**Background**

Print shops that make touch panels, heated glass and membrane keypads lay several inks on one sheet, and each must land on the last. They load by hand and lose sheets to poor register. An established builder of printing machines wants to offer them a flatbed screen printing machine that aligns every sheet by camera. It will be built to order, 30 a year.

**Goals**

- Print film and glass up to 600 x 600 mm and 5 mm thick, with work up to 10 kg.
- Correct hand-loading errors of 4 mm and 0.5 degree, and register within 0.05 mm.
- Finish the machine's share of a cycle in 20 s at a print speed of 300 mm/s. Some inks need 500 mm/s.
- Press the ink through with up to 500 N, and part the mesh cleanly from large wet prints.
- Check each sheet's height before the screen meets it, and inspect it by camera.
- Leave 300 mm between screen and work for cleaning.

**Constraints**

- Customers' screen frames are 900 to 1,100 mm wide and 25 to 45 mm thick, mostly 1,000 x 1,000 x 25.
- Floor space 3.0 x 1.85 m, height 2.0 m, mass 1,700 kg.
- Loading height 850 to 1,050 mm.
- Supply: three-phase 200 V, 4.4 kW; air at 0.5 MPa.
- Two-hand start to ISO 13851; stop category 1 to IEC 60204-1. Nothing heavy may fall if power or one drive part fails.
- Solvents and ink are everywhere, and cleaning is daily.
- Build cost below 70,000 euros.
- The maker has a general machine shop with welding, sheet-metal work, painting and electrical assembly. Its regular suppliers cast, forge, extrude, mould, grind, plate and make circuit boards.

## Design

**Where the sheet is loaded, and where it is printed**

The cameras and the screen both want the space above the sheet. If the sheet stays put, the head must rise about 300 mm for every loading. At 100 mm/s that costs 6 s a sheet, with the operator's arms under some 200 kg. I move the table instead: 1,380 mm from an open loading station to the print station. A second loading station would raise output, but another 1,085 mm of cabinet makes the machine 3.8 m long, and 3.0 m is allowed.

The cameras hang under a canopy that reaches forward from the rear, so the front stays free. A bridge between the stations carries a height probe, a laser sensor and two inspection cameras, which the sheet passes anyway.

A granite bed 200 mm thick over this floor area would weigh about 2 t, beyond the mass limit. A casting needs a pattern that 30 machines a year must repay. I weld two frames from sawn tube, with 120 x 120 x 6 girders, and join them with eight M12 bolts and four 10 mm pins. The 2,180 mm rails cross the joint, so their beds are milled only after the frames are joined.

**Moving 120 kg and stopping in the same place**

The table top, its back plate and the shuttle plate are 97 kg of aluminium before pockets. With stage, holder and work, less the pockets, I count on 120 kg. It runs on two size 25 rails, 840 mm apart.

A ball screw of 25 mm over a 1.5 m span whips near 1,400 rpm, while 1 m/s at 20 mm lead needs 3,000. So I use a toothed belt with steel cord. A 750 W servo gives 2.39 N m. Through 10:1 and a pulley radius of 31.8 mm, less losses, that is 610 N, or 5 m/s². One trip takes 1.38 + 0.2 = 1.6 s.

A belt does not position well enough for register, so a hardened collar stops the shuttle at each end, and a 400 N magnet holds it there for printing. An overrun brings 60 J, plus 610 N x 25 mm = 15 J from the drive. The shock absorber takes 136 J.

The alignment stage must be low. Beds at 803 mm, plus 40 for the blocks, 15 for the plate, 45 for the stage and 37 for the table, make 940 mm. Four crossed pairs of miniature guides carry the table through ball bearings. Three 100 W servos with 2 mm ball screws push it, two along Y, 480 mm apart, and one along X. The worst loading error needs 4 + 240 x sin 0.5° = 6.1 mm at a screw, and 9 mm is there. Each screw gives 0.32 x 2π / 0.002 x 0.9 = 900 N.

An emergency stop at 1,800 N brakes at 15 m/s², which puts about 1,300 N on the table and its work. I don't leave that to one X screw at a corner. Four air calipers, rated 500 N each, pinch thin tabs under the table once it is aligned.

The supports stand 240 mm from the middle, and the squeegee can press 391 mm from it. That tips with 620 N x 0.151 m = 94 N m, and the table's own 68 kg holds it down with 160 N m.

**A head that lifts from below**

Raised, the blade cylinders' rods reach 1,685 mm. A gantry with the 285 mm lift motor on top would pass 1,970 mm before it had a beam. So four 40 mm posts slide in the legs, bored 24 mm so that the 16 mm lift screws run up inside them. Two belts link the screws to one 750 W motor with a 5:1 gearbox. Before losses it lifts 11.95 N m x 2π / 0.010 = 7,500 N, and over 5,000 N after them; the head weighs about 2,000 N. That weight can turn the screws back with 3.2 N m. Two screws, one on each belt, therefore have spring-applied brakes of 4 N m.

The carriage runs on two beams. Milled from solid, each would start as a 59 kg block. Extruded, the section also gives the lid's seat and the hiding place for rail and belt, and 85 m a year pays for a simple die. If the 16 mm back wall alone carried half of the 620 N press over 1,140 mm, it would bend 0.04 mm.

One 750 W servo drives both beams' belts through a cross shaft. A second servo would cost a driver and use up power. The shaft is 42 x 3 tube. At rated load half the torque, 9.7 N m, crosses it and lets the far side lag by 0.03 mm. The drive gives 810 N, enough even if the blade dragged as hard as it presses.

Two 32 mm air cylinders lower each blade. With a 12 mm through rod, 0.5 MPa gives 346 N each, and I rate the pair at 620 N. Regulators set the pressure, and nuts on the rods set the depth. The polyurethane strip is clamped, not pierced.

For a clean parting, the screen's frame hinges at the front and lifts 25 mm at the rear, 1,165 mm behind, as the blade passes. The hinge lies in the mesh's plane so that the image does not shift. The peel frame with a screen is about 55 kg and asks some 300 N at the rear. A 200 W electric cylinder gives 650 N.

**Thirty a year, built and wiped down**

The cost aim settles the processes. Frames are sawn and laser-cut, covers folded, small blocks milled, shafts turned; nothing needs a mould or pattern. I mill the frames only at the rail beds, and bore only the lift seats and pin holes, after welding. Decks are stainless steel, for the solvents. Guides, screws, motors, cylinders and cameras are bought.

The servos take 2,750 W, the blower 400 W and the 24 V supply 360 W. That is 3.5 kW, and leaves 0.9 kW for losses.

The stage's leads and vacuum hose run in a chain of 75 mm bend radius, whose lower run lies in a trough under the deck. The head's leads roll in a loop at the rear, and the blade hoses as a ribbon on the left beam.

Assembly goes from the bottom up: joined frames, lift drive and electrics while the sides are open, then decks, rails, shuttle, stage and table. Posts, peel frame, beams and carriage follow, then bridge, canopy and console. Covers come last. They hang on hooks, so one person can take them off for service.

**Check against the brief**

- Sheet size: met. The suction field is 600 x 600 mm, the blade 640 mm long, and both blades pass the field's edges. The outermost suction holes lie on a full sheet's edge, so they leak.
- Thickness: met by the lift range, which starts with the mesh on the bare table.
- 10 kg: the drive carries it, but suction under bare holes is at most 256 x 1.77 mm² x 0.015 N/mm² = 7 N. The controller therefore gives heavy work ramps of 2 m/s², which take a friction coefficient of 20 N / 105 N = 0.19, still to be tested, but it will slide in an emergency stop at 15 m/s². Fixed ledges at both ends of it, lower than its face, must catch it, so this need is missed in part. The ledges' height, their gap to the work for loading errors, and whether a glass edge bears the blow have to be worked out and tested.
- Loading errors: met, 6.1 of 9 mm. Register within 0.05 mm: to be tested.
- Cycle: shuttle 3.2 s, head 1.5 s, print and flood 4.8 s, blades about 1 s. That leaves 9 s for cameras, height check and gentler ramps; to be tested.
- Print speed and force: met, 625 mm/s and 620 N. Clean parting: to be tested.
- Height check: met in reach. The air slide's 40 mm of stroke takes the touch probe down to 937 mm, so it meets a sheet on the bare table as well as work on a holder; 25 mm would end at 952 mm. The slide's own stop must be set to the work's height at each change of work, or the slide drives the probe into glass on the holder. The probe's accuracy and the inspection are to be tested. The inspection cameras stand 88 and 165 mm in front of the work's middle line, so their view of its rear edge, 300 mm behind that line, must first be worked out.
- Cleaning space: met, 322 mm over glass on its holder.
- Frames: met in width and thickness, with an opening of 46 mm. The rear stops can't push a frame only 900 mm deep far enough forward for the front clamp screws, so two 50 mm packing pieces for such a frame must come with the machine; they aren't in the model yet. The raised blades are only 27 mm above the mesh, so they come out, without tools, for frames thicker than 25 mm. The two rear clamp screws need a key.
- Size: met as modelled, 2,727 x 1,640 x 1,770 mm. The guards, the second curtain and the console must fit into the 273 mm of length and 210 mm of depth that are left. Mass: 1,500 kg by estimate, to be weighed.
- Loading height: met, 940 mm, or 952 mm on the holder.
- Supply: met by the sum above.
- Solvents and cleaning: not shown. The chain's trough is open above and has a 70 mm cable hole over the cabinet. How to seal it, whether hoses, seals and paint last, and how to keep vapour from the fan and blower are open, and must be settled before release.
- Two-hand start: met in distance. The buttons are 292 mm apart at their centres and 268 mm between their edges, and 260 mm is needed against one hand. The hand and elbow of one arm can still span them, so the buttons' collars must keep an elbow out. They stand only 3 mm above the buttons; to be tested, and made taller if an elbow still works them. The safety relay must also be chosen to demand both presses within 0.5 s, which isn't shown.
- Stop category 1: provided by delayed torque-off; times to be tested.
- Falling parts: missed in part. The brakes hold the head when power fails. If a belt breaks, its unbraked screw lets go, and that corner hangs on the head's stiffness; to be tested. The other two screws must have brakes too, and a switch on each belt must stop the motor and set all four when it breaks. The blades miss this target: they have no lock, and without air they sink up to 30 mm onto the mesh. Each blade cylinder needs a pilot-operated check valve in its raising port, to keep the air under the piston. No brake holds a corner whose lift nut fails, and if the peel cylinder's screw fails, the peel frame's rear drops up to 25 mm onto its rest screws. Both need a catch. Where the switches and catches sit, and how the valves fit beside the blades, has to be worked out.
- Cost: not costed. All parts and hours must be priced against the 70,000 euros before release. The welded frames, extruded beams, belt drives and single stroke motor serve it.

One more question is open. The cameras reach only from 25 mm in front of the work's middle line to 305 mm behind it. The left one covers 361 to 189 mm to the left of the work's centre, the right one 49 mm to the left to 227 mm to the right, so one register mark must lie in each of these fields. The buyer has yet to say whether customers' marks do; if not, the cameras need longer rails, and for marks further forward a deeper canopy too.

The light barrier guards only the front of the print station. A second person at the loading station, the right end or the rear is not protected, so this need is missed. The machine must come with fixed guards along the rear and both ends, and with a second light curtain across the loading station's front, the start buttons outside it. Its distance from the table depends on the measured stopping time, and may push the console forward. The guards' height, their distance from the moving parts and the way in to the rear clamp screws have to be worked out too.

The model below doesn't have these changes yet. I won't release the machine without the guards and curtain, the ledges, the extra brakes and belt switches, the catches for lift nuts and peel frame, and the check valves.

design.py (build123d, millimetres) builds the pieces and their assembly, and ends with product, the parts list, where each made piece names the folder of its shop programs. Its other words: bodies: what moves as one, the first standing still; joins: how the copies of a body hold; joints: a tree, each at 0 in the pose drawn; stops: copies that meet at the end of a range; loops: pins that close a linkage; couples: gears, screws, belts and cables; cables: drawn only; order: each copy with the way it comes from, and how far; show: about six seconds of the product at work; along: threaded on before the wire is fixed; bends: pressed aside as the other moves; in_place: wound, tied or threaded where it sits; yearly: how many are made in a year; spec: the ratings, loads, sizes and flows of such a product; drives: what moves each axis; tools: tool points with their payload; unit: two parts of one bought reducer or screw. Part 1 of 8:

FILE: design.py
"""Flatbed screen printer with camera alignment and a shuttle table."""

import math
from dataclasses import dataclass, replace
from functools import cache

from build123d import *


CUT = Mode.SUBTRACT
UP, DOWN, FRONT, BACK, LEFT, RIGHT = Rot(0, 0, 0), Rot(180, 0, 0), Rot(90, 0, 0), Rot(-90, 0, 0), Rot(0, -90, 0), Rot(0, 90, 0)
HALF_TURN = Rot(0, 0, 180)
PITCH = {3: 0.5, 4: 0.7, 5: 0.8, 6: 1, 8: 1.25, 10: 1.5, 12: 1.75, 16: 2, 20: 2.5}
TAP_DRILL = {3: 2.5, 4: 3.3, 5: 4.2, 6: 5, 8: 6.8, 10: 8.5, 12: 10.2, 16: 14, 20: 17.5}
CLEARANCE = {3: 3.4, 4: 4.5, 5: 5.5, 6: 6.6, 8: 9, 10: 11, 12: 13.5}
COUNTERBORE = {3: 6.5, 4: 8, 5: 10, 6: 11, 8: 15}
CAP_HEAD = {3: (5.5, 2.5), 4: (7, 3), 5: (8.5, 4), 6: (10, 5), 8: (13, 6), 10: (16, 8), 12: (18, 10)}  # diameter, key
BUTTON_HEAD = {3: (5.7, 1.65, 2), 4: (7.6, 2.2, 2.5), 5: (9.5, 2.75, 3), 6: (10.5, 3.3, 4)}  # diameter, height, key
CLINCH = {3: (4.2, 6.3, 1.5), 4: (5.4, 7.9, 2)}  # shank, body, height
KEYS = {10: (3, 1.8, 1.4), 20: (6, 3.5, 2.8)}  # DIN 6885, by shaft: width, depth in the shaft, depth in the hub
KEY_L, WASHER_T, SETTING_HOLE = 32, 1.6, 11
POINT = math.tan(math.radians(31)) / 2  # length of a drill's point, in diameters
LEAD_IN = 0.5


@dataclass(frozen=True, eq=False)
class Screws:
    """A set of like screws. Each place is the seat of a head, with the shank along its -z; sunk is the depth of the counterbore."""

    d: int
    length: float
    places: tuple
    sunk: float = 0

    def __iter__(self):
        return iter(self.places)

    def at(self, *frames):
        return replace(self, places=tuple(frame * place for frame in frames for place in self.places))

    def within(self, frame):
        return self.at(frame.inverse())


def screws(d, length, way, points, sunk=0):
    return Screws(d, length, tuple(Pos(*point) * way for point in points), sunk)


def both(size, middle=0):
    return (middle - size, middle + size)


def row(count, pitch, middle=0):
    return [middle + pitch * (k - (count - 1) / 2) for k in range(count)]


def four(x, y, z, middle=(0, 0)):
    return [(u, v, z) for u in both(x, middle[0]) for v in both(y, middle[1])]


# ---------------------------------------------------------------- sizes: cabinets
LENGTH, DEPTH, JOINT_X = 2675, 1280, 1085
MID, PRINT_X = DEPTH / 2, (JOINT_X + LENGTH) / 2
FRAME_BOTTOM, FRAME_TOP, SHEET_T = 110, 778, 2
DECK = FRAME_TOP + SHEET_T
LEG_W, LEG_D, LEG_WALL = 80, 140, 6
POST_X, POST_Y = PRINT_X - JOINT_X - LEG_W / 2, MID - LEG_D / 2
PAD_T, FOOT_GAP, FOOT_T, FOOT_REACH, FOOT_DEPTH = 8, 3, 16, 94, 190
LEG_BOTTOM = PAD_T + FOOT_GAP + FOOT_T
LEVEL_X, LEVEL_Y, LEVEL_LENGTH = 68, -25, 45
DOG_D, DOG_L = 15, 6
GUSSET, GUSSET_T = 48, 6
GIRDER, GIRDER_WALL, TUBE, TUBE_WALL = 120, 6, 60, 6
JOINT_T, CAP_T, FLOOR_T = 12, 16, 6
CLOSER_Z, CLOSER_T = 147, 3  # the sheets that shut the lift drive in from below
LOAD_END = JOINT_X - JOINT_T
WELL = LEG_D + GIRDER
BED_W, BED_T, BED_START, BED_END, BED_SHOULDER = 80, 25, 10, 2400, 4
BED_TOP, RAIL_Y = FRAME_TOP + BED_T, WELL - BED_W / 2
FLOOR = FRAME_BOTTOM + TUBE
PRINT = Pos(PRINT_X, MID, 0)
CORNERS = [PRINT * Pos(sx * POST_X, sy * POST_Y, 0) * Rot(0, 0, 90 + 90 * sx) for sx in (-1, 1) for sy in (-1, 1)]  # +x points inward
LOAD_LEGS = [Pos(LEG_W / 2, y, 0) for y in both(POST_Y, MID)]
CORNER_FEET = [(LOAD_LEGS[0], UP), (LOAD_LEGS[1], DOWN), (CORNERS[2], DOWN), (CORNERS[3], UP)]
MIDDLE_FEET = [(CORNERS[0], UP), (CORNERS[1], DOWN)]
LEVELLERS = [leg * Pos(x, LEVEL_Y * (1 if way is UP else -1), 0) for feet, xs in ((CORNER_FEET, [LEVEL_X]), (MIDDLE_FEET, both(LEVEL_X))) for leg, way in feet for x in xs]
LOAD_CROSS_X, PRINT_CROSS_X, DRIVE_CROSS_X = (550, LOAD_END - TUBE / 2), (JOINT_X + TUBE / 2, PRINT_X), 2430
DECK_RIM, DECK_SCREW_Y, STRIP_SCREW_Y = 42, 300, LEG_D + 20
JOINT_BOLTS = screws(12, 35, LEFT, [(-LEG_W / 2 - JOINT_T, y, z) for y in both(48) for z in (280, 620)]).at(*CORNERS[:2])
JOINT_PIN_D = 10
JOINT_PINS = [corner * Pos(-LEG_W / 2 - JOINT_T, 0, z) * RIGHT for corner in CORNERS[:2] for z in (200, 690)]  # they keep the beds of the two frames in line
LOAD_DECK_SCREWS = screws(5, 10, UP, [(x, y, DECK) for x in LOAD_CROSS_X for y in both(DECK_SCREW_Y, MID)])
PRINT_DECK_SCREWS = screws(5, 10, UP, [(x, y, DECK) for x in (*PRINT_CROSS_X, DRIVE_CROSS_X) for y in both(DECK_SCREW_Y, MID)])
STRIP_SCREWS = screws(5, 10, UP, [(x, STRIP_SCREW_Y - MID, DECK) for x in row(3, 620)]).at(PRINT, PRINT * HALF_TURN)
LOAD_FLOOR_SCREWS = screws(5, 12, UP, [(x, y, FLOOR + FLOOR_T) for x in LOAD_CROSS_X for y in both(DECK_SCREW_Y, MID)])
PRINT_FLOOR_SCREWS = screws(5, 12, UP, [(x, y, FLOOR + FLOOR_T) for x in PRINT_CROSS_X for y in both(DECK_SCREW_Y, MID)])

# covers: x along the cover, y up, z outward from the frame
COVER_H, COVER_D, COVER_Z, BEND_R = 664, 20, 436, 2
LOAD_COVER_W, PRINT_COVER_W, END_COVER_W, LOAD_COVER_X = 1076, 1490, 1200, 588
LOAD_LOCK, PRINT_LOCK, END_LOCK = 422, 527, 350
LOCK_Y, PULL_Y, MAGNET_Y = 310, 246, FRAME_BOTTOM + TUBE / 2 - COVER_Z
PULL_W, PULL_H = 92, 30
PORT_AT, PORT_D = (-36, -127), 44
LOAD_COVERS = [Pos(LOAD_COVER_X, 0, COVER_Z) * FRONT, Pos(LOAD_COVER_X, DEPTH, COVER_Z) * HALF_TURN * FRONT]
PRINT_COVERS = [Pos(PRINT_X, 0, COVER_Z) * FRONT, Pos(PRINT_X, DEPTH, COVER_Z) * HALF_TURN * FRONT]
END_COVERS = [Pos(0, MID, COVER_Z) * Rot(0, 0, -90) * FRONT, Pos(LENGTH, MID, COVER_Z) * Rot(0, 0, 90) * FRONT]
COVER_FIXINGS = [cover * Pos(x, 0, 0) for covers, lock in ((LOAD_COVERS, LOAD_LOCK), (PRINT_COVERS, PRINT_LOCK), (END_COVERS, END_LOCK)) for cover in covers for x in both(lock)]
COVER_LOCKS = screws(6, 10, UP, [(0, LOCK_Y, 0)]).at(*COVER_FIXINGS)
COVER_MAGNETS = screws(6, 8, UP, [(0, MAGNET_Y, 0)]).at(*COVER_FIXINGS)
HOOK_D, HOOK_Z, HOOK_H, HOOK_HOLE = 6, 7, 10, 7.5  # a cover hangs on two hooks by its top rim
COVER_HOOKS = screws(HOOK_D, 8, UP, [(0, COVER_H / 2 - SHEET_T - HOOK_D / 2, 0)]).at(*COVER_FIXINGS)
EARTHED, EARTH_X = [*PRINT_COVERS, END_COVERS[1], *LOAD_COVERS, END_COVERS[0]], 200
COVER_STUDS = [cover * Pos(EARTH_X, 150, COVER_D - SHEET_T) * DOWN for cover in EARTHED]
FRAME_STUDS = [cover * Pos(x, FRAME_TOP - TUBE - COVER_Z, -TUBE / 2) * FRONT for cover, x in (*[(cover, EARTH_X) for cover in EARTHED], (END_COVERS[0], -EARTH_X))]
SWITCH_AT, SWITCH_PLATE_T, SWITCH_WINDOW = (310, 170), 4, 84  # the switch stays on the frame when the cover comes off
MAIN_SWITCH = LOAD_COVERS[1] * Pos(*SWITCH_AT, SWITCH_PLATE_T)
SWITCH_PLATE_SCREWS = screws(6, 12, UP, [(x, FRAME_TOP - TUBE / 2 - MAIN_SWITCH.position.Z, 0) for x in both(30)])

# ---------------------------------------------------------------- sizes: belt drives (5M pitch) and geared servos
BELT_PITCH, BELT_T, HUB, DRIVE_D = 5, 2.5, 12, 20
LARGE_TEETH, LARGE_BELT, SMALL_TEETH, SMALL_BELT = 40, 25, 30, 20
LARGE_R, SMALL_R = (round(count * BELT_PITCH / math.tau - 0.57, 1) for count in (LARGE_TEETH, SMALL_TEETH))  # over the teeth
PULLEY_RIM = 4  # a pulley is so much wider than its belt
GEAR_FLANGE, GEAR_PILOT, GEAR_HOLES, GEAR_PLATE_T = 90, 70, 35, 10
GEAR_SCREWS = screws(6, 20, UP, four(GEAR_HOLES, GEAR_HOLES, GEAR_PLATE_T + WASHER_T))
BELT_SQUEEZE, TOOTH_PLATE_T = 0.3, 6

# ---------------------------------------------------------------- sizes: shuttle
TABLE_TOP, LOAD_X, TABLE_X = 940, 500, 1040
TRACK_X = (LOAD_X + PRINT_X) / 2
RAIL_LENGTH, RAIL_PITCH = 2180, 120  # a screw in every second hole
GUIDE_25, GUIDE_20 = (23, 22, 48, 83, 40, 5.5), (20, 18, 44, 90, 30, 4)  # rail width, height; block width, length, top, underside
GUIDE_15, GUIDE_12 = (15, 10, 32, 58, 16, 4), (12, 8, 27, 44, 13, 3)
SHUTTLE_L, SHUTTLE_W, SHUTTLE_T, BLOCK_X = 700, 890, 15, 300
SHUTTLE = Pos(TABLE_X, MID, BED_TOP + GUIDE_25[4] + SHUTTLE_T)
RAILS = [Pos(TRACK_X, y, BED_TOP) for y in (RAIL_Y, DEPTH - RAIL_Y)]
RAIL_SCREWS = screws(6, 25, UP, [(x, 0, 13) for x in row(19, RAIL_PITCH)], sunk=9)
BLOCKS = [Pos(x, y, BED_TOP) for x in both(BLOCK_X, TABLE_X) for y in (RAIL_Y, DEPTH - RAIL_Y)]
BLOCK_SCREWS = screws(6, 16, UP, four(17.5, 17.5, GUIDE_25[4] + 8), sunk=7)
END_X, END_BLOCK_W, END_BLOCK_H, END_BLOCK_D, AXLE_H = 1135, 84, 82, 46, 42
PULLEY_BLOCKS = [Pos(x, WELL - END_BLOCK_D / 2, BED_TOP) for x in both(END_X, TRACK_X)]
STOP_BLOCKS = [Pos(x, DEPTH - WELL + END_BLOCK_D / 2, BED_TOP) for x in both(END_X, TRACK_X)]
END_BOLTS = screws(8, 100, UP, [(x, 0, END_BLOCK_H + WASHER_T) for x in both(32)])
STOP_BLOCK_H = 70
STOP_BOLTS = screws(8, 30, UP, [(x, 0, 12) for x in both(32)], sunk=8)
BUFFER_H = GUIDE_25[4] + SHUTTLE_T / 2
BUFFER_REACH = LOAD_X - SHUTTLE_L / 2 - (TRACK_X - END_X)
BUFFER_D, BUFFER_NUT, COLLAR_L = 25, (32, 8), 32  # M25 x 1.5. The shuttle brings 60 J at full speed, and its drive 15 more over the stroke
AXLES = [block * Pos(0, -END_BLOCK_D / 2, AXLE_H) * FRONT * Rot(0, 0, 90) for block in PULLEY_BLOCKS]  # z = 0 on the block's front face
CARTRIDGE_D, CARTRIDGE_FLANGE = 46, 8
CARTRIDGE_SCREWS = screws(5, 16, UP, four(20, 20, CARTRIDGE_FLANGE))
SHUTTLE_BELT_Y = WELL + 2 + HUB + (LARGE_BELT + PULLEY_RIM) / 2
MOTOR_BELT_Y = SHUTTLE_BELT_Y + LARGE_BELT + PULLEY_RIM + 2
SHUTTLE_DROP, SHUTTLE_SHAFT = 275, 56
SHUTTLE_MOTOR = Pos(TRACK_X + END_X, MOTOR_BELT_Y + 41, BED_TOP + AXLE_H - SHUTTLE_DROP) * FRONT
AXLE_PULLEYS = [Pos(0, 0, WELL - END_BLOCK_D - y) * way for y, way in ((SHUTTLE_BELT_Y, UP), (MOTOR_BELT_Y, DOWN))]
SHUTTLE_PULLEYS = [SHUTTLE_MOTOR * Pos(0, 0, 41) * DOWN, AXLES[0] * AXLE_PULLEYS[0], *[AXLES[1] * at for at in AXLE_PULLEYS]]
PULLEY_GUARD, PULLEY_GUARD_HALF, PULLEY_GUARD_Y, PULLEY_GUARD_H = Pos(TRACK_X + END_X, 0, DECK), 46, (WELL + 2, 352), 106
PULLEY_GUARD_SCREWS = screws(4, 10, UP, [(x, PULLEY_GUARD_Y[1] + 15, SHEET_T) for x in both(30)])
BUFFERS = [block * Pos(0, 0, BUFFER_H) * way for block, way in zip(STOP_BLOCKS, (RIGHT, LEFT))]
CLAMP_DROP = GUIDE_25[4] - AXLE_H + LARGE_R  # from the shuttle plate to the toothed side of the belt's lower run
BELT_CLAMP = SHUTTLE * Pos(0, SHUTTLE_BELT_Y - MID, -SHUTTLE_T)
BELT_CLAMP_SCREWS = screws(6, 55, UP, four(35, 19, SHUTTLE_T))
SHUTTLE_TEETH = Pos(0, 0, -CLAMP_DROP)
APRON = SHUTTLE * Pos(50, -SHUTTLE_W / 2, -SHUTTLE_T / 2) * FRONT
APRON_SCREWS = screws(4, 10, UP, [(x, 0, SHEET_T) for x in row(3, 200)])
CHAIN_Y, CHAIN_W, CHAIN_H, CHAIN_R, CHAIN_LINK, CHAIN_BEND_X, CHAIN_FIXED_X, CHAIN_MOVING_X = 440, 76, 20, 75, 30, 440, 880, 830
CHAIN_TOP = 2 * CHAIN_R + CHAIN_H
CHAIN = Pos(0, CHAIN_Y, SHUTTLE.position.Z - SHUTTLE_T - CHAIN_TOP)
TROUGH_X, TROUGH_W, TROUGH_H = (TUBE, LOAD_END - TUBE), 96, FRAME_TOP - CHAIN.position.Z  # the lower run lies in a trough under the deck
CHAIN_SCREWS = screws(5, 12, UP, [(CHAIN_FIXED_X + 12, y, 3) for y in both(24)]).at(CHAIN)
CHAIN_END_SCREWS = screws(5, 12, DOWN, [(CHAIN_MOVING_X + 12, y, CHAIN_TOP - 3) for y in both(24)]).at(CHAIN)
SENSOR_SCREWS = screws(4, 10, UP, [(x, 0, 3) for x in both(17)])
SENSORS = [Pos(30, 124, DECK), Pos(190, 350, DECK), Pos(2190, 350, DECK)]
MAGNET_Y_OFF, MAGNET_PLATE_T, STRIKER_T = -68, 10, 5
MAGNET_PLATE = STOP_BLOCKS[1] * Pos(-22, 0, BUFFER_H) * LEFT  # x up, z toward the shuttle
MAGNET_PLATE_SCREWS = screws(5, 20, UP, [(14.5, y, MAGNET_PLATE_T) for y in both(17)])
END_MAGNET = MAGNET_PLATE * Pos(0, MAGNET_Y_OFF, MAGNET_PLATE_T)
END_MAGNET_SCREW = screws(6, 20, DOWN, [(0, 0, -MAGNET_PLATE_T)])
STRIKER = SHUTTLE * Pos(SHUTTLE_L / 2, END_MAGNET.position.Y - MID, -SHUTTLE_T / 2) * RIGHT
STRIKER_SCREWS = screws(4, 12, UP, [(0, y, STRIKER_T) for y in both(25)])
VACUUM_SWITCH = SHUTTLE * Pos(-SHUTTLE_L / 2 + 14, 20, 0) * Rot(0, 0, 90)

# ---------------------------------------------------------------- sizes: alignment stage (x along the lower guide of a support)
SUPPORT_XY, STAGE_RAIL, SADDLE_W, SADDLE_T, STAGE_LEAD, STAGE_TRAVEL, STAGE_FLOAT = 240, 76, 32, 8, 2, 9, 15
# The supports stand midway between two air channels, so that their bores stay out of the vacuum.
SUPPORTS = [SHUTTLE * Pos(sx * SUPPORT_XY, sy * SUPPORT_XY, 0) * Rot(0, 0, turn) for sx, sy, turn in ((-1, -1, 90), (1, 1, 270), (1, -1, 180), (-1, 1, 0))]
DRIVEN = SUPPORTS[:3]
UPPER_GUIDE = Pos(0, 0, GUIDE_12[4] + SADDLE_T) * Rot(0, 0, 90)
PIVOT_Z, STAGE_H = 2 * GUIDE_12[4] + SADDLE_T, 45
STAGE_RAIL_SCREWS = screws(3, 10, UP, [(x, 0, 4.5) for x in both(25)], sunk=3.5)  # size 12 rails have a pitch of 25; a screw in every second hole
SADDLE_SCREWS = screws(3, 8, UP, four(10, 10, GUIDE_12[4] + 4.5), sunk=3.5)
PIVOT_SCREWS = screws(3, 10, UP, four(10, 10, PIVOT_Z + 6))
STAGE_SCREW_Z, NUT_SEAT, STAGE_NUT_L, BRACKET_START, BRACKET_END, BRACKET_SIDE, SERVO_PILOT = 22, (22, 66), 22, 94, 149, 44, 30  # a servo flange of 40 has a pilot of 30
STAGE_AXIS = Pos(0, 0, STAGE_SCREW_Z) * RIGHT  # z along the ball screw, which lies in line with the lower guide
STAGE_AXES = [support * STAGE_AXIS for support in DRIVEN]
STAGE_NUT_SCREWS = screws(3, 12, UP, [(x, 0, NUT_SEAT[1] + 5) for x in both(12)])
STAGE_SUPPORT_SCREWS = screws(3, 12, DOWN, four(10, 10, BRACKET_START - 7))
STAGE_MOTOR_SCREWS = screws(4, 12, UP, [(x, x, BRACKET_END + 5) for x in both(16.3)])
BRACKET_FLOOR = 6
BRACKET_SCREWS = screws(5, 16, UP, [(BRACKET_START + 29, y, BRACKET_FLOOR) for y in both(15)])
PIVOT_TOP_SCREW = screws(5, 10, UP, [(0, 0, STAGE_H + 9.2)])
COUPLING_Z, COUPLING_D, COUPLING_L = BRACKET_START + 18, 19, 24
COUPLING_SCREWS = screws(3, 5, LEFT, [(-8, 0, COUPLING_Z + 5), (-9, 0, COUPLING_Z + COUPLING_L - 5)])
LOCKS = [SHUTTLE * Pos(sx * 190, sy * 395, 0) * Rot(0, 0, 90 + 90 * sx) for sx in (-1, 1) for sy in (-1, 1)]  # +x points inward
TAB_W, TAB_T, TAB_FOOT_X, TAB_FOOT_L, TAB_FOOT_H = 44, 1.5, 82, 24, 20
TAB_Z = STAGE_H - TAB_FOOT_H - TAB_T
LOCK_SCREWS = screws(5, 16, UP, [(-37, y, 8) for y in both(14)])
TAB_SCREWS = screws(4, 10, DOWN, [(TAB_FOOT_X, y, TAB_Z) for y in both(16)])
TAB_FOOT_SCREWS = screws(5, 16, UP, [(TAB_FOOT_X, y, STAGE_H + 6) for y in both(7)], sunk=6)

# table and work holder
TABLE_L, TABLE_W, TABLE_T, BACK_T = 800, 900, 25, 12
TABLE = Pos(TABLE_X, MID, TABLE_TOP)
VACUUM_D, VACUUM_PITCH, VACUUM_ROWS, CHANNEL_W, CHANNEL_DEPTH = 1.5, 40, 16, 10, 13
TABLE_SCREWS = screws(6, 25, UP, [(x, y, -10) for x in row(3, 360) for y in row(3, 400) if x or y], sunk=10)
VACUUM_ELBOW = TABLE * Pos(0, 0, -TABLE_T - BACK_T) * Rot(0, 0, -90) * DOWN
HOLDER_L, HOLDER_W, HOLDER_T, GLASS_L, GLASS_W, GLASS_T = 620, 350, 12, 570, 300, 3
HOLDER_SCREWS = screws(5, 12, UP, four(296, 160, HOLDER_T - 6), sunk=6)
REGISTER_D, PIN_SLEEVE_D, PIN_SLEEVE_L, PIN_RISE, FULL_SHEET = 4, 8, 8, 2, 600
MASK_L, MASK_W, MASK_T = 640, 145, 0.1  # film over the suction holes that the work holder leaves open
REGISTER_PINS, TABLE_PINS = (  # with the holder off, its three pins go into the table's own seats
    [*[(x, -(width + REGISTER_D) / 2) for x in both(200)], (-(length + REGISTER_D) / 2, 0)] for length, width in ((GLASS_L, GLASS_W), (FULL_SHEET, FULL_SHEET)))

# ---------------------------------------------------------------- sizes: head lift (about a post's axis)
POST_D, POST_BORE, POST_BOTTOM, POST_TOP = 40, 24, 454, 1105
LIFT_DOWN, LIFT_UP, LIFT_LEAD = 30, 315, 10  # at its lowest the mesh lies on the bare table
SLEEVE_Z, SLEEVE_D, SLEEVE_H, BUSHING_D, BUSHING_L = FRAME_TOP + CAP_T, 68, 156, 60, 151
SLEEVE_SCREWS = screws(8, 25, UP, four(30, 30, 12))
SLEEVE_PILOT, LIFT_SUPPORT_D = 4, 36  # the seats for sleeve and screw support are bored in line after welding
NUT_HOLDER_D, NUT_HOLDER_H = 54, 70
NUT_Z = SLEEVE_Z - SLEEVE_PILOT - LIFT_UP - NUT_HOLDER_H
LIFT_NUT_SCREWS = screws(5, 20, DOWN, four(13.5, 13.5, -10))
HOLDER_SET_SCREW = screws(6, 6, RIGHT, [(POST_D / 2 + 6, 0, NUT_HOLDER_H - 12)])
SHELF_TOP, SHELF_T = 332, 12
LIFT_SUPPORT_SCREWS = screws(4, 25, UP, four(15.5, 15.5, 15))
LIFT_SENSOR = Pos(0, 38, 0)  # its face is 3.5 under the flag at the lower stop
TOP_SENSOR = Pos(0, 0, FRAME_TOP) * LIFT_SENSOR * DOWN  # a flat one, 1.5 above the flag at the upper stop
FLAG_X, FLAG_Y, FLAG_T = (19, 40), (-6, 35), 8
FLAG = Pos(0, 0, 24.5) * Rot(0, 0, 50)  # on the nut holder; its screw faces the leg's open side
FLAG_SCREW = screws(4, 20, RIGHT, [(FLAG_X[1], 0, 0)])
LIFT_BELT_Z = (264, 288)  # front, rear
STAND_TOP, STAND_T, STAND_W, STAND_HALF, LIFT_SHAFT = 322, 6, 110, 95, 82
LIFT_MOTOR = PRINT * Pos(0, 0, STAND_TOP) * DOWN
TENSION_X, TENSION_Y, ROLLER_D, ROLLER_L = 100, 108, 50, 50
ROLLER_Z = (sum(LIFT_BELT_Z) - ROLLER_L) / 2 - FLOOR - FLOOR_T
TENSIONERS = [PRINT * turn * Pos(x, -TENSION_Y, FLOOR + FLOOR_T) for turn in (UP, HALF_TURN) for x in both(TENSION_X)]
TENSIONER_SCREWS = screws(6, 16, UP, [(0, y, 10) for y in (-48, -80)])
LIFT_WHEELS = [*[(x, -POST_Y, SMALL_R) for x in both(POST_X)], (TENSION_X, -TENSION_Y, -ROLLER_D / 2), (0, 0, SMALL_R), (-TENSION_X, -TENSION_Y, -ROLLER_D / 2)]
LIFT_MOTOR_SCREWS = screws(6, 16, UP, four(GEAR_HOLES, GEAR_HOLES, STAND_T))
STAND = PRINT * Rot(0, 0, 90)
STAND_SCREWS = screws(6, 12, UP, four(42, STAND_HALF + 38, FLOOR + FLOOR_T + STAND_T))
BRAKED, SPACER_L, BRAKE_PLATE_T, BRAKE_D, BRAKE_H, BRAKE_HUB_D, SCREW_END, SCREW_FLAT = CORNERS[::3], 70, 8, 62, 24, 26, 220, 4
BRAKE_Z = SHELF_TOP - SHELF_T - SPACER_L - BRAKE_PLATE_T
BRAKE_SPACERS = screws(6, 8, DOWN, [(0, y, SHELF_TOP - SHELF_T) for y in both(54)])
BRAKE_PLATE_SCREWS = replace(BRAKE_SPACERS, length=16).at(Pos(0, 0, -SPACER_L - BRAKE_PLATE_T))
BRAKE_SCREWS = screws(4, 30, DOWN, [(-25, 0, BRAKE_Z - BRAKE_H)]).at(*[Rot(0, 0, turn) for turn in (0, 120, 240)])

# ---------------------------------------------------------------- sizes: head (x inward from the posts, z from the beams' underside)
BEAM_Z, BEAM_L, BEAM_W, BEAM_H, BEAM_SLOPE, BEAM_WALL, BEAM_FLOOR, LID_T, END_CAP_T = 1120, 1420, 104, 148, 16, 16, 14, 3, 8
BEAM_BACK = BEAM_WALL - BEAM_W / 2
SIDES = [PRINT * turn * Pos(-POST_X, 0, BEAM_Z) for turn in (UP, HALF_TURN)]
POST_BLOCK_W, POST_BLOCK_L, POST_BLOCK_H = 90, 96, 65
POST_BLOCKS = [corner * Pos(0, 0, BEAM_Z) for corner in CORNERS]
BEAM_BOLTS = screws(8, 70, DOWN, four(30, 38, 9 - POST_BLOCK_H), sunk=9)
POST_SET_SCREW = screws(8, 25, LEFT, [(-POST_BLOCK_W / 2, 0, -40)])
STROKE_RAIL, STROKE_RAIL_Z, STROKE, CARRIAGE_Y = 940, 45, 750, 490
STROKE_GUIDE = Pos(BEAM_BACK, 0, STROKE_RAIL_Z) * Rot(0, 0, 90) * FRONT
STROKE_RAIL_SCREWS = screws(5, 16, UP, [(x, 0, 9.5) for x in row(8, RAIL_PITCH)], sunk=8.5)
SLIDER_L, SLIDER_T, TONGUE_T, TONGUE_END = 100, 12, 14, 56
SLIDER_X = BEAM_BACK + GUIDE_20[4]
SLIDER_SCREWS = screws(5, 18, UP, four(25, 16, GUIDE_20[4] + SLIDER_T))
STROKE_PULLEY_Y, STROKE_PULLEY_Z, STROKE_BELT_X = 650, 105, 27
STROKE_TEETH = Pos(STROKE_BELT_X, 0, STROKE_PULLEY_Z - SMALL_R) * Rot(0, 0, 90)
TONGUE_Z = STROKE_TEETH.position.Z + TOOTH_PLATE_T
STROKE_CLAMP_T, CLAMP_KEY_Y = 9, -60
STROKE_CLAMP_SCREWS = screws(4, 25, DOWN, four(15, 32, STROKE_TEETH.position.Z - STROKE_CLAMP_T, (STROKE_BELT_X, 0)))
SENSOR_LEAD = 12  # the slider reaches a sensor so far before its bumper
STROKE_SENSORS, BEAM_HOLE = [Pos(BEAM_BACK, y, 82) * Rot(0, 0, 90) * FRONT for y in both(STROKE / 2 + SLIDER_L / 2 - SENSOR_LEAD)], (-22, 510)
BUMPER_D, BUMPER_L, BUMPER_Z, BUMPER_BLOCK_T = 30, 30, 85, 25
BUMPERS = screws(8, 10, UP, [(0, 0, 0)]).at(*[Pos(0, y, BUMPER_Z) * way for y, way in zip(both(STROKE / 2 + SLIDER_L / 2 + BUMPER_L), (BACK, FRONT))])  # each faces the slider
BUMPER_BLOCK_SCREWS = screws(5, 50, RIGHT, [(6, y, -BUMPER_BLOCK_T / 2) for y in both(12)], sunk=8)
BEAM_ENDS = [Pos(BEAM_BACK, y, STROKE_PULLEY_Z) * Rot(0, 0, 90) * FRONT for y in both(STROKE_PULLEY_Y)]  # z along the pulleys' axis
IDLER_ENDS, SHAFT_ENDS = [SIDES[0] * BEAM_ENDS[0], SIDES[1] * BEAM_ENDS[1]], [SIDES[0] * BEAM_ENDS[1], SIDES[1] * BEAM_ENDS[0]]
FLANGE_BEARING_SCREWS = screws(6, 16, UP, [(x, 0, 8) for x in both(35.5)])
LID_ROWS, LID_STATIONS, LID_REAR = (7, 126), (-678, -602, -300, 0, 300), (602, 678)
LIDS = [PRINT * Pos(x, 0, BEAM_Z) for x in both(POST_X - BEAM_W / 2 + LID_T / 2)]
LID_SCREWS = screws(4, 10, RIGHT, [(BEAM_W / 2, y, z) for y in (*LID_STATIONS, *LID_REAR) for z in LID_ROWS])
RIGHT_LID_SCREWS = screws(4, 10, LEFT, [(-LID_T / 2, y, z) for y in LID_STATIONS for z in LID_ROWS]).at(LIDS[1])
END_CAP_HOLES = [(8 - BEAM_W / 2, 20), (8 - BEAM_W / 2, 115), (15, 7)]
END_CAP_SCREWS = screws(4, 16, FRONT, [(x, -BEAM_L / 2 - END_CAP_T, z) for x, z in END_CAP_HOLES])
REAR_CAP_SCREWS = screws(4, 16, BACK, [(x, BEAM_L / 2 + END_CAP_T, z) for x, z in END_CAP_HOLES])
TIE_Y, TIE_W, TIE_H, TIE_L, TIE_HOLES = 660, 70, 50, 1590, (0, 30)
TIE = PRINT * Pos(0, TIE_Y, BEAM_Z)
TIE_SCREWS = screws(8, 60, DOWN, [(s * (POST_X - x), 0, -TIE_H) for s in (-1, 1) for x in TIE_HOLES])
GUARD_T, GUARD_W, GUARD_DROP = 5, 60, 145
GUARDS = [PRINT * Pos(x, -TIE_Y, BEAM_Z) for x in both(POST_X - sum(TIE_HOLES) / 2)]
GUARD_SCREWS = screws(8, 16, DOWN, [(x, 0, -GUARD_T) for x in both(TIE_HOLES[1] / 2)])

# stroke drive: the origin lies on the cross shaft, at the right beam's inner face
DRIVE = PRINT * Pos(POST_X - BEAM_W / 2, STROKE_PULLEY_Y, BEAM_Z + STROKE_PULLEY_Z)
HOUSING_L, HOUSING_Y, HOUSING_Z, HOUSING_T = 130, (-75, 145), (-STROKE_PULLEY_Z, 64), 3
DRIVE_BELT, STROKE_MOTOR_Z, DRIVE_BELT_X = 335, -14, -90
STROKE_MOTOR_Y = round(math.sqrt(((DRIVE_BELT - SMALL_TEETH * BELT_PITCH) / 2) ** 2 - STROKE_MOTOR_Z**2), 1)
STROKE_MOTOR = Pos(-HOUSING_L, STROKE_MOTOR_Y, STROKE_MOTOR_Z) * RIGHT * HALF_TURN  # its plugs point down
HOUSING_SCREWS = screws(4, 20, LEFT, [(-GEAR_PLATE_T, y - STROKE_PULLEY_Y, z - STROKE_PULLEY_Z) for y in LID_REAR for z in LID_ROWS])
HOOD_X = (GEAR_PLATE_T / 2 - HOUSING_L, -GEAR_PLATE_T / 2)
HOOD_SCREWS = [screws(4, 12, way, [(x, y, z) for x in HOOD_X for z in (-75, 45)]) for way, y in ((FRONT, HOUSING_Y[0] - HOUSING_T), (BACK, HOUSING_Y[1] + HOUSING_T))]
HOOD_THUMB_SCREW = screws(4, 12, FRONT, [(HOOD_X[1], HOUSING_Y[0] - HOUSING_T, -20)])
CROSS_D, CROSS_WALL, PLUG_L, STUB_COLLAR = 42, 3, 30, 6
SHAFT_HALF = POST_X - BEAM_BACK - 2
CROSS_ENDS = (BEAM_W / 2 + 14 - POST_X, POST_X - BEAM_W / 2 - HOUSING_L - 40)
CROSS_SHAFT = PRINT * Pos(0, STROKE_PULLEY_Y, BEAM_Z + STROKE_PULLEY_Z) * RIGHT * HALF_TURN
STUBS = [CROSS_SHAFT * Pos(0, 0, z) * way for z, way in zip(CROSS_ENDS, (DOWN, UP))]
STROKE_PULLEYS = [*[CROSS_SHAFT * Pos(0, 0, z) * way for z, way in ((POST_X - BEAM_W / 2 + DRIVE_BELT_X, DOWN), (STROKE_BELT_X - POST_X, DOWN), (POST_X - STROKE_BELT_X, UP))],
                  DRIVE * STROKE_MOTOR * Pos(0, 0, HOUSING_L + DRIVE_BELT_X) * DOWN]
HOUSING_FLOOR_SCREWS = screws(4, 10, UP, [(x, 35, HOUSING_Z[0] + SHEET_T) for x in (-60, -30)])
MID_BEARING = DRIVE * Pos(-HOUSING_L, 0, 0) * LEFT * Rot(0, 0, 60)  # takes the drive belt's pull, 40 from its pulley
HOUSING_TIES = screws(8, HOUSING_L, LEFT, [(-HOUSING_L - WASHER_T, y, z) for y in (-45, 115) for z in (-76, 48)])  # with their spacers they hold the motor when the hood is off
SPACER_TUBE = (16, 3)

# the blade hoses lie as a ribbon in a tray on the left beam, and roll up to an arm on the carriage
TRAY, TRAY_W, TRAY_Y, HOSE_CLAMP_H, HOSE_ARM_T = Pos(0, 0, BEAM_H + SHEET_T), 56, (-440, 700), 10, 8
TRAY_CLAMPS = [TRAY * Pos(0, y, 0) for y in (20, 660)]
TRAY_SCREWS = screws(4, 10, UP, [(x, -400, 0) for x in both(18)])
HOSE_CLAMP_SCREWS = screws(4, 20, UP, [(x, 0, HOSE_CLAMP_H) for x in both(18)])
# the head's leads roll between a shelf on the frame and a hanger under the tie bar
LEAD_SHELF_X, LEAD_HANGER_X, LEAD_Z, LEAD_REAR, LEAD_HANGER_T = (1260, 1760), (1440, 1520), (DECK + 50, BEAM_Z - 110), 1440, 3
LEAD_SHELF_SCREWS = screws(5, 10, UP, [(x, DEPTH - 26, DECK) for x in both(220, sum(LEAD_SHELF_X) / 2)])
LEAD_HANGER_SCREWS = screws(6, 12, DOWN, [(x, MID + TIE_Y, BEAM_Z - TIE_H - LEAD_HANGER_T) for x in both(25, sum(LEAD_HANGER_X) / 2)])

# carriage and blades
CARRIAGE_ENDS = [Pos(PRINT_X, CARRIAGE_Y, 0) * turn * Pos(-POST_X, 0, BEAM_Z) for turn in (UP, HALF_TURN)]
CHEEK_T, CHEEK_HALF, CHEEK_Z, WING_T, WING_END = 15, 110, (-32, 112), 12, 150
LEDGE_Z, LEDGE_END = (40, 60), 215
BAR_Y, BAR_W, BAR_Z, BAR_START = 50, 60, (-30, 10), 100
CYLINDER_X, GUIDE_ROD_X, UPRIGHT_X, UPRIGHT_W, UPRIGHT_TOP, TIE_ROD_D, TIE_ROD_Z = 185, 120, 150, 25, 210, 14, 192
BLADE_LIFT, SNAP_OFF, PRESS_IN = 27, 2, 0.5  # a blade rests 27 above the mesh, and the mesh 2 above the work; the squeegee's rubber gives 0.5
BLADE_DROPS = (BLADE_LIFT, BLADE_LIFT + SNAP_OFF + PRESS_IN)  # flood bar, squeegee: as the depth knobs are set, anywhere from 15 to 44
CYLINDER_TOP, ROD_OUT, DEPTH_NUT_H, DEPTH_KNOB_H = LEDGE_Z[1] + 118, 72, 15, 26
GUIDE_D, GUIDE_ROD_D, SPIGOT_D = 32, 16, 12
GUIDE_SCREWS = screws(5, 20, UP, four(15.2, 15.2, 8))
BLADE_GUIDES = [Pos(GUIDE_ROD_X, y, LEDGE_Z[1]) for y in both(BAR_Y)]
CHEEK_SCREWS = screws(6, 20, RIGHT, [(TONGUE_END + CHEEK_T - 6.5, y, TONGUE_Z + TONGUE_T / 2) for y in both(18)], sunk=6.5)
CHEEK_PIN_D = 8
CHEEK_PINS = [Pos(TONGUE_END, y, TONGUE_Z + TONGUE_T / 2) * RIGHT for y in both(42)]  # they take the blades' drag and its moment
WING_HOLES = [(TONGUE_END + CHEEK_T / 2, -15), (TONGUE_END + CHEEK_T / 2, 95), (92, sum(LEDGE_Z) / 2), (138, sum(LEDGE_Z) / 2)]
WING_SCREWS = [screws(6, 25, way, [(x, s * (CHEEK_HALF + WING_T), z) for x, z in WING_HOLES]) for way, s in ((FRONT, -1), (BACK, 1))]
UPRIGHT_SCREWS = screws(6, 30, DOWN, [(UPRIGHT_X, y, LEDGE_Z[0]) for y in both(8)])
TIE_ROD_SCREW = screws(6, 40, LEFT, [(UPRIGHT_X - UPRIGHT_W / 2, 0, TIE_ROD_Z)])
HOSE_ARM = Pos(0, 0, UPRIGHT_TOP + HOSE_ARM_T)
ARM_CLAMP, HOSE_ARM_SCREWS = HOSE_ARM * Pos(0, -50, 0), screws(5, 16, UP, [(UPRIGHT_X, y, 0) for y in both(8)])
HOSE_CLAMPS = [*[SIDES[0] * at for at in TRAY_CLAMPS], CARRIAGE_ENDS[0] * ARM_CLAMP]
BARS = [Pos(PRINT_X, y, BEAM_Z) * turn for y, turn in zip(both(BAR_Y, CARRIAGE_Y), (HALF_TURN, UP))]  # flood bar, squeegee
CYLINDERS = [bar * Pos(x, 0, 0) for bar in BARS for x in both(POST_X - CYLINDER_X)]
DEPTH_STOPS = [at * Pos(0, 0, CYLINDER_TOP + BLADE_DROPS[k // 2]) for k, at in enumerate(CYLINDERS)]
GUIDE_RODS = [bar * Pos(x, 0, 0) for bar in BARS for x in both(POST_X - GUIDE_ROD_X)]
BAR_SCREW = screws(6, 50, DOWN, [(0, 0, BAR_Z[0])])
ROD_SCREW = screws(6, 12, DOWN, [(0, 0, BAR_Z[0] - WASHER_T)])
MESH_Z, MESH_T, BLADE_L, BLADE_LEAN, HANGER_X, HANGER_T = 970, 0.2, 640, 15, 200, 15
BLADE = Pos(0, -22, MESH_Z + MESH_T + BLADE_LIFT - BEAM_Z) * Rot(BLADE_LEAN, 0, 0)  # the origin is the printing edge
RUBBER_T, RUBBER_H, RUBBER_FREE, BLADE_BACK, FLOOD_T, TANG = 9, 40, 22, 19, 4, (52, 68)
HANGER_SCREW = screws(6, 50, UP, [(0, 0, BAR_Z[1])])
BAR_KNOBS = screws(5, 12, UP, [(x, 17, BAR_Z[1]) for x in (-465, -385)])  # in the flood bar's front slot
KNOB_LOCK = screws(5, 60, LEFT, [(-6 - 60, 0, DEPTH_KNOB_H / 2)]).at(Pos(0, 0, DEPTH_NUT_H))  # its tip bears on the rod
# Each blade's tang sits in two jaws, and comes out without tools when their knobs are slackened, as for a change of screen. The jaws swivel on the hangers.
JAW_W, SWIVEL_Y, SWIVEL_Z, SWIVEL_R, LEAN_RANGE = 24, 34, 66, 24, (10, 25)
JAWS = [bar * BLADE * Pos(x, 0, 0) for bar in BARS for x in both(HANGER_X + (HANGER_T + JAW_W) / 2)]
JAW_KNOB = screws(6, 30, BACK, [(0, BLADE_BACK + 30, 57)])
BLADE_SCREWS = screws(6, 30, LEFT, [(-(JAW_W / 2 + HANGER_T + WASHER_T), 0, z) for z in both(SWIVEL_R / 2)])  # the pivot, and the lock in its slot
SWIVEL = Pos(0, SWIVEL_Y, SWIVEL_Z - SWIVEL_R / 2)
SWIVELS = [jaw * SWIVEL * turn for jaw, turn in zip(JAWS, 2 * (HALF_TURN, UP))]
STRIP_T, RUBBER_SQUEEZE, HEEL_W, HEEL_H = 8, 0.3, 2.5, 1  # the strip bears on a heel and on the rubber, with its screws between them
RUBBER_SCREWS = screws(5, 25, BACK, [(x, BLADE_BACK, (RUBBER_H + TANG[0]) / 2) for x in row(6, 120)])  # above the rubber

# peel frame, trim and frame holder
LUG_T, HINGE_Z, ARM_Z, ARM_T, ARM_X = 12, MESH_Z, 1020, 20, 71  # the hinge lies in the mesh's plane, so that peeling does not shift the image
HINGE_BUSH_D, HINGE_FLANGE, HINGE_FLOAT = 18, 3, 1  # two washers locate the left arm, and the right one floats
REST_LUG_SCREWS = screws(6, 16, RIGHT, [(POST_BLOCK_W / 2 + LUG_T - 6.5, 0, z) for z in (-22, -52)], sunk=6.5)
LUG_SCREWS = REST_LUG_SCREWS.at(*[Pos(0, y, 0) for y in both(12)])
HINGES = [corner * Pos(POST_BLOCK_W / 2 + LUG_T, 0, HINGE_Z) * RIGHT for corner in CORNERS[::2]]
ARMS = [Pos(x, 0, 0) for x in both(POST_X - ARM_X, PRINT_X)]
TRIM_Z, TRIM_H, TRIM_TRAVEL, MASTER_Z, MASTER_W, MASTER_H, MASTER_REAR, MASTER_L = 967, 20, 10, 1016, 30, 25, 1170, 1430
TRIM_X, TRIMS_Y = ARMS[0] * Pos(0, 0, TRIM_Z) * Rot(0, 0, -90), [arm * Pos(0, 0, TRIM_Z + TRIM_H) for arm in ARMS]
TRIM_FOOT_SCREWS = screws(5, 30, DOWN, [(0, y, TRIM_Z - 25) for y in both(12)])
TRIM_SCREWS = screws(5, 12, UP, [(0, y, 6) for y in both(32)], sunk=6)
PEEL_Y, PEEL_BAR_W, PEEL_BAR_H, PEEL_PIN_Z, PEEL_LIFT = 1235, 40, 50, 1034, 25
PEEL_BAR_SCREWS = screws(8, 35, LEFT, [(ARM_X - ARM_T / 2 - POST_X, 0, z) for z in (-13, -37)]).at(UP, HALF_TURN)
PEEL_BAR = Pos(PRINT_X, PEEL_Y, MASTER_Z)
REST_Z, REST_GAP, REST_T = MASTER_Z - PEEL_BAR_H - BEAM_Z, 8, 15  # each arm's rear end lies on a screw, which levels the frame
REST_SCREW = screws(8, 35, DOWN, [(ARM_X, 0, REST_Z - 35)])
PEEL_LUG_X = 7.2
PEEL_LUG_SCREWS = screws(6, 60, DOWN, [(PEEL_LUG_X + LUG_T / 2, y, -PEEL_BAR_H) for y in both(13)])
ACTUATOR = Pos(PRINT_X, PEEL_Y, BEAM_Z - TIE_H / 2)
PEEL_EYE = PEEL_PIN_Z - ACTUATOR.position.Z
ACTUATOR_SCREWS = screws(6, 20, FRONT, [(x, 22, z) for x in both(40) for z in both(12)])
REAR_END_H, REAR_END_L, KEEPER_H = 14, 75, 34  # the rear bar's ends are stepped down, to pass under the post blocks
KEEPER_SCREWS = screws(6, 45, UP, [(0, y, MASTER_Z + KEEPER_H) for y in both(12, PEEL_Y)])
SCREEN, SCREEN_W, SCREEN_H, SCREEN_WALL = 1000, 40, 25, 3  # the holder takes frames of 900 to 1100, 25 to 45 thick
RAIL_TOP, RAIL_GAP, RAIL_HOLE_X, FRAME_CLAMP_Y = 1024, 22, -12, 380
HOLDER_RAILS = [Pos(PRINT_X, MASTER_REAR / 2, MESH_Z) * turn * Pos(SCREEN / 2, 0, 0) for turn in (HALF_TURN, UP)]
RAIL_CLAMPS = [Pos(x, y, MASTER_Z) * turn for y, turn in ((0, UP), (MASTER_REAR, HALF_TURN)) for x in both(SCREEN / 2 + RAIL_HOLE_X, PRINT_X)]
RAIL_CLAMP_H = 33
RAIL_CLAMP_SCREWS = screws(6, 25, UP, [(0, y, RAIL_CLAMP_H - 7) for y in (35, 58)], sunk=7)
RAIL_HUB_D = 40  # the front levers stay above the bar's underside, where the screen goes in
RAIL_KNOB = screws(8, 24, FRONT, [(0, -MASTER_W / 2 - 24, RAIL_HUB_D / 2)])
FRAME_CLAMPS = screws(8, 32, UP, [(RAIL_HOLE_X, y, MESH_T + SCREEN_H + 32) for y in both(FRAME_CLAMP_Y)])
FRONT_CLAMPS, REAR_CLAMPS = ([at for at in FRAME_CLAMPS.at(*HOLDER_RAILS) if side * (at.position.Y - MID) > 0] for side in (-1, 1))
REAR_CLAMP_L = 30  # headless, since the lowered squeegee bar passes over them
RAIL_HALF = MASTER_REAR / 2 - RAIL_GAP
RAIL_ENDS = [Pos(0, -RAIL_HALF, 14) * DOWN, Pos(0, RAIL_HALF, 14)]
SCREEN_STOPS = [rail * end for rail, end in zip(HOLDER_RAILS, RAIL_ENDS)]  # the screen is pushed home against two screws, which are set for its frame
STOP_LUG_T, STOP_LUG_Y, STOP_LUG_SCREWS = 20, (7, 19), screws(5, 16, RIGHT, [(19, y, 0) for y in (-12, -30)])
SCREEN_STOP = screws(8, 60, BACK, [(RAIL_HOLE_X, MID + SCREEN / 2 - MASTER_REAR + RAIL_GAP + 60, 0)])
KEEPER_KNOB = screws(8, 28, UP, [(0, MASTER_REAR, MASTER_Z + REAR_END_H + 28)])

# ---------------------------------------------------------------- sizes: bridge and gauge head
BRIDGE_X, BRIDGE_T, BRIDGE_Z, PILLAR_X, PILLAR_W, PILLAR_D, PILLAR_WALL, BASE_T = 880, 20, (1240, 1440), 912, 75, 50, 4, 16
PILLAR_BASES = [Pos(PILLAR_X, 0, DECK + BASE_T / 2), Pos(PILLAR_X, DEPTH, DECK + BASE_T / 2) * DOWN]
PILLAR_BOLTS = screws(6, 25, UP, [(x, y, DECK + BASE_T) for x in both(57, PILLAR_X) for y in (30, STRIP_SCREW_Y, DEPTH - STRIP_SCREW_Y, DEPTH - 30)])
BRIDGE = Pos(BRIDGE_X, MID, BRIDGE_Z[0])
BRIDGE_BOLTS = screws(12, 35, LEFT, [(-2.5, s * (MID - y), z) for s in (-1, 1) for y in (90, 142) for z in (24, 156)])
GAUGE_T, GAUGE_HALF, GAUGE_FRONT, GAUGE_Z = 12, 90, -245, (-210, 285)
PROBE_GAP, PROBE_DROP = 22, 25  # the drop is as the slide's stop is set for glass on the holder
GAUGE = BRIDGE * Pos(0, 20, 0)
GAUGE_SCREWS = screws(8, 25, LEFT, [(-GAUGE_T, y, z) for y in (-228, 65) for z in (30, 170)])
SCANNERS, VALVE_BLOCK = [GAUGE * Pos(-GAUGE_T, y, 245) for y in (-185, -108)], GAUGE * Pos(-GAUGE_T, -35, 245)
UNIT_SCREWS = screws(5, 20, RIGHT, [(GAUGE_T, 0, z) for z in both(20)])
AIR_SLIDE = GAUGE * Pos(-GAUGE_T, 0, -120)
PROBE_ARM_T = 12
PROBE_ARM = AIR_SLIDE * Pos(-22, 0, -95)
PROBE_ARM_SCREWS = screws(5, 20, DOWN, [(0, y, -PROBE_ARM_T) for y in both(15)])
PROBE_AT, LASER_AT = (66, -114), (150, -85)
LASER_SCREWS = screws(4, 20, DOWN, [(x, LASER_AT[1], -PROBE_ARM_T) for x in both(22, LASER_AT[0])])
GAUGE_HOOD_SCREWS = [screws(4, 10, way, [(-GAUGE_T / 2, s * (GAUGE_HALF + SHEET_T), z) for z in (-185, -25)]) for way, s in ((FRONT, -1), (BACK, 1))]
GAUGE_HOOD_X = -78
GAUGE_FACE_SCREWS = screws(4, 10, LEFT, [(GAUGE_HOOD_X - SHEET_T, y, -12) for y in row(3, 72)])

# ---------------------------------------------------------------- sizes: canopy and cameras
CANOPY_W, CANOPY_FRONT, CANOPY_BACK, CANOPY_UNDER, CANOPY_TOP, CANOPY_R, CANOPY_T = 785, 550, 1180, 1335, 1435, 60, 8
CANOPY_BASE = DECK + BASE_T
CANOPY = Pos(CANOPY_W / 2, 0, 0)
CANOPY_HALF = CANOPY_W / 2 - CANOPY_T
CANOPY_BOLTS = screws(6, 25, UP, [(x, y, CANOPY_BASE) for x in row(3, 280) for y in (DEPTH - STRIP_SCREW_Y, DEPTH - 30)])
WALL_Y, BATTEN_Z = CANOPY_BACK + 5, (872, 1290)
WALL_SCREWS = screws(5, 10, FRONT, [(x, WALL_Y - SHEET_T, z) for x in row(5, 175) for z in BATTEN_Z])

CANOPY_TOP_SCREWS = screws(4, 10, UP, [(x, 1050, CANOPY_TOP) for x in row(3, 350)])
CANOPY_FLOOR_SCREWS = screws(4, 10, DOWN, [(x, CANOPY_FRONT + 20, CANOPY_UNDER) for x in row(4, 220)])
MONITOR, MONITOR_W, MONITOR_H, LCD = Pos(428, 705, CANOPY_TOP), 308, 284, (280, 226)
CAMERAS = [Pos(x, MID, CANOPY_UNDER) * DOWN for x in (185, 497)]  # z points down, y to the front
CAMERA_RAIL_Y, CAMERA_RAILS_X, CAMERA_BEAM_T, CARRIER_T, COLUMN_L, LENS_X = 400, (260, 360), 18, 12, 188, 40
CAMERA_TRAVELS_X, CAMERA_TRAVEL_Y = ((-86, 86), (-86, 190)), (-25, 305)  # the right camera runs up to the gauge head
CAMERA_Y_GUIDE = Pos(0, -sum(CAMERA_TRAVEL_Y) / 2, 0) * Rot(0, 0, 90)
CAMERA_X_GUIDE = Pos(0, 0, GUIDE_15[4] + CAMERA_BEAM_T)
CROSS_RAIL_START, CROSS_CLAMP_X = -140, -41
CAMERA_X_RAILS = [CAMERA_X_GUIDE * Pos(CROSS_RAIL_START + length / 2, 0, 0) for length in CAMERA_RAILS_X]
CARRIER_Z = 2 * GUIDE_15[4] + CAMERA_BEAM_T
COLUMN_Z = CARRIER_Z + CARRIER_T
CAMERA_Y_SCREWS = screws(3, 12, UP, [(x, 0, 5.5) for x in row(4, 120)], sunk=4.5)  # size 15 rails have a pitch of 40; a screw in every second or third hole
CAMERA_X_SCREWS = [screws(3, 12, UP, [(x, 0, 5.5) for x in row(length // 80 + 1, 80)], sunk=4.5) for length in CAMERA_RAILS_X]
CAMERA_BEAM_SCREWS = screws(3, 22, UP, four(12.5, 12.5, GUIDE_15[4] + CAMERA_BEAM_T))
CARRIER_SCREWS = screws(3, 16, UP, four(12.5, 12.5, COLUMN_Z))
COLUMN_SCREWS = screws(5, 16, DOWN, [(x, 0, CARRIER_Z + 6) for x in both(7)], sunk=6)
CAMERA_SCREWS = screws(4, 55, LEFT, [(-25, 0, z) for z in both(12, 165)])
RING_SCREWS = screws(4, 25, UP, [(x, 0, COLUMN_Z + COLUMN_L + 17) for x in (-3, 9)], sunk=5)
LEVER_AT, LEVER_SLOT, SLOT_NUT_L = Pos(-92, 42, 0), 10, 22  # the lever draws beam and spacer against the canopy's floor, with a nut in a slot
CAMERA_LEVER = screws(6, 50, UP, [(0, 0, GUIDE_15[4] + CAMERA_BEAM_T)]).at(LEVER_AT)
CAMERA_KNOB = screws(4, 20, FRONT, [(CROSS_CLAMP_X, -GUIDE_15[0] / 2 - 20, 8)])
CROSS_CLAMP_SCREWS = screws(3, 16, UP, [(CROSS_CLAMP_X, y, GUIDE_15[4] + CARRIER_T) for y in both(12.5)])

# ---------------------------------------------------------------- sizes: console, keypads and light barrier
CONSOLE_X, CONSOLE_D, CONSOLE_Z, CONSOLE_SLOPE = (55, 810), 150, 850, 8
CONSOLE_TOP = Pos(0, 0, CONSOLE_Z) * Rot(CONSOLE_SLOPE, 0, 0)
CONSOLE_SCREWS = screws(5, 12, UP, [(x, CONSOLE_D + 18, DECK + SHEET_T) for x in row(3, 330, sum(CONSOLE_X) / 2)])
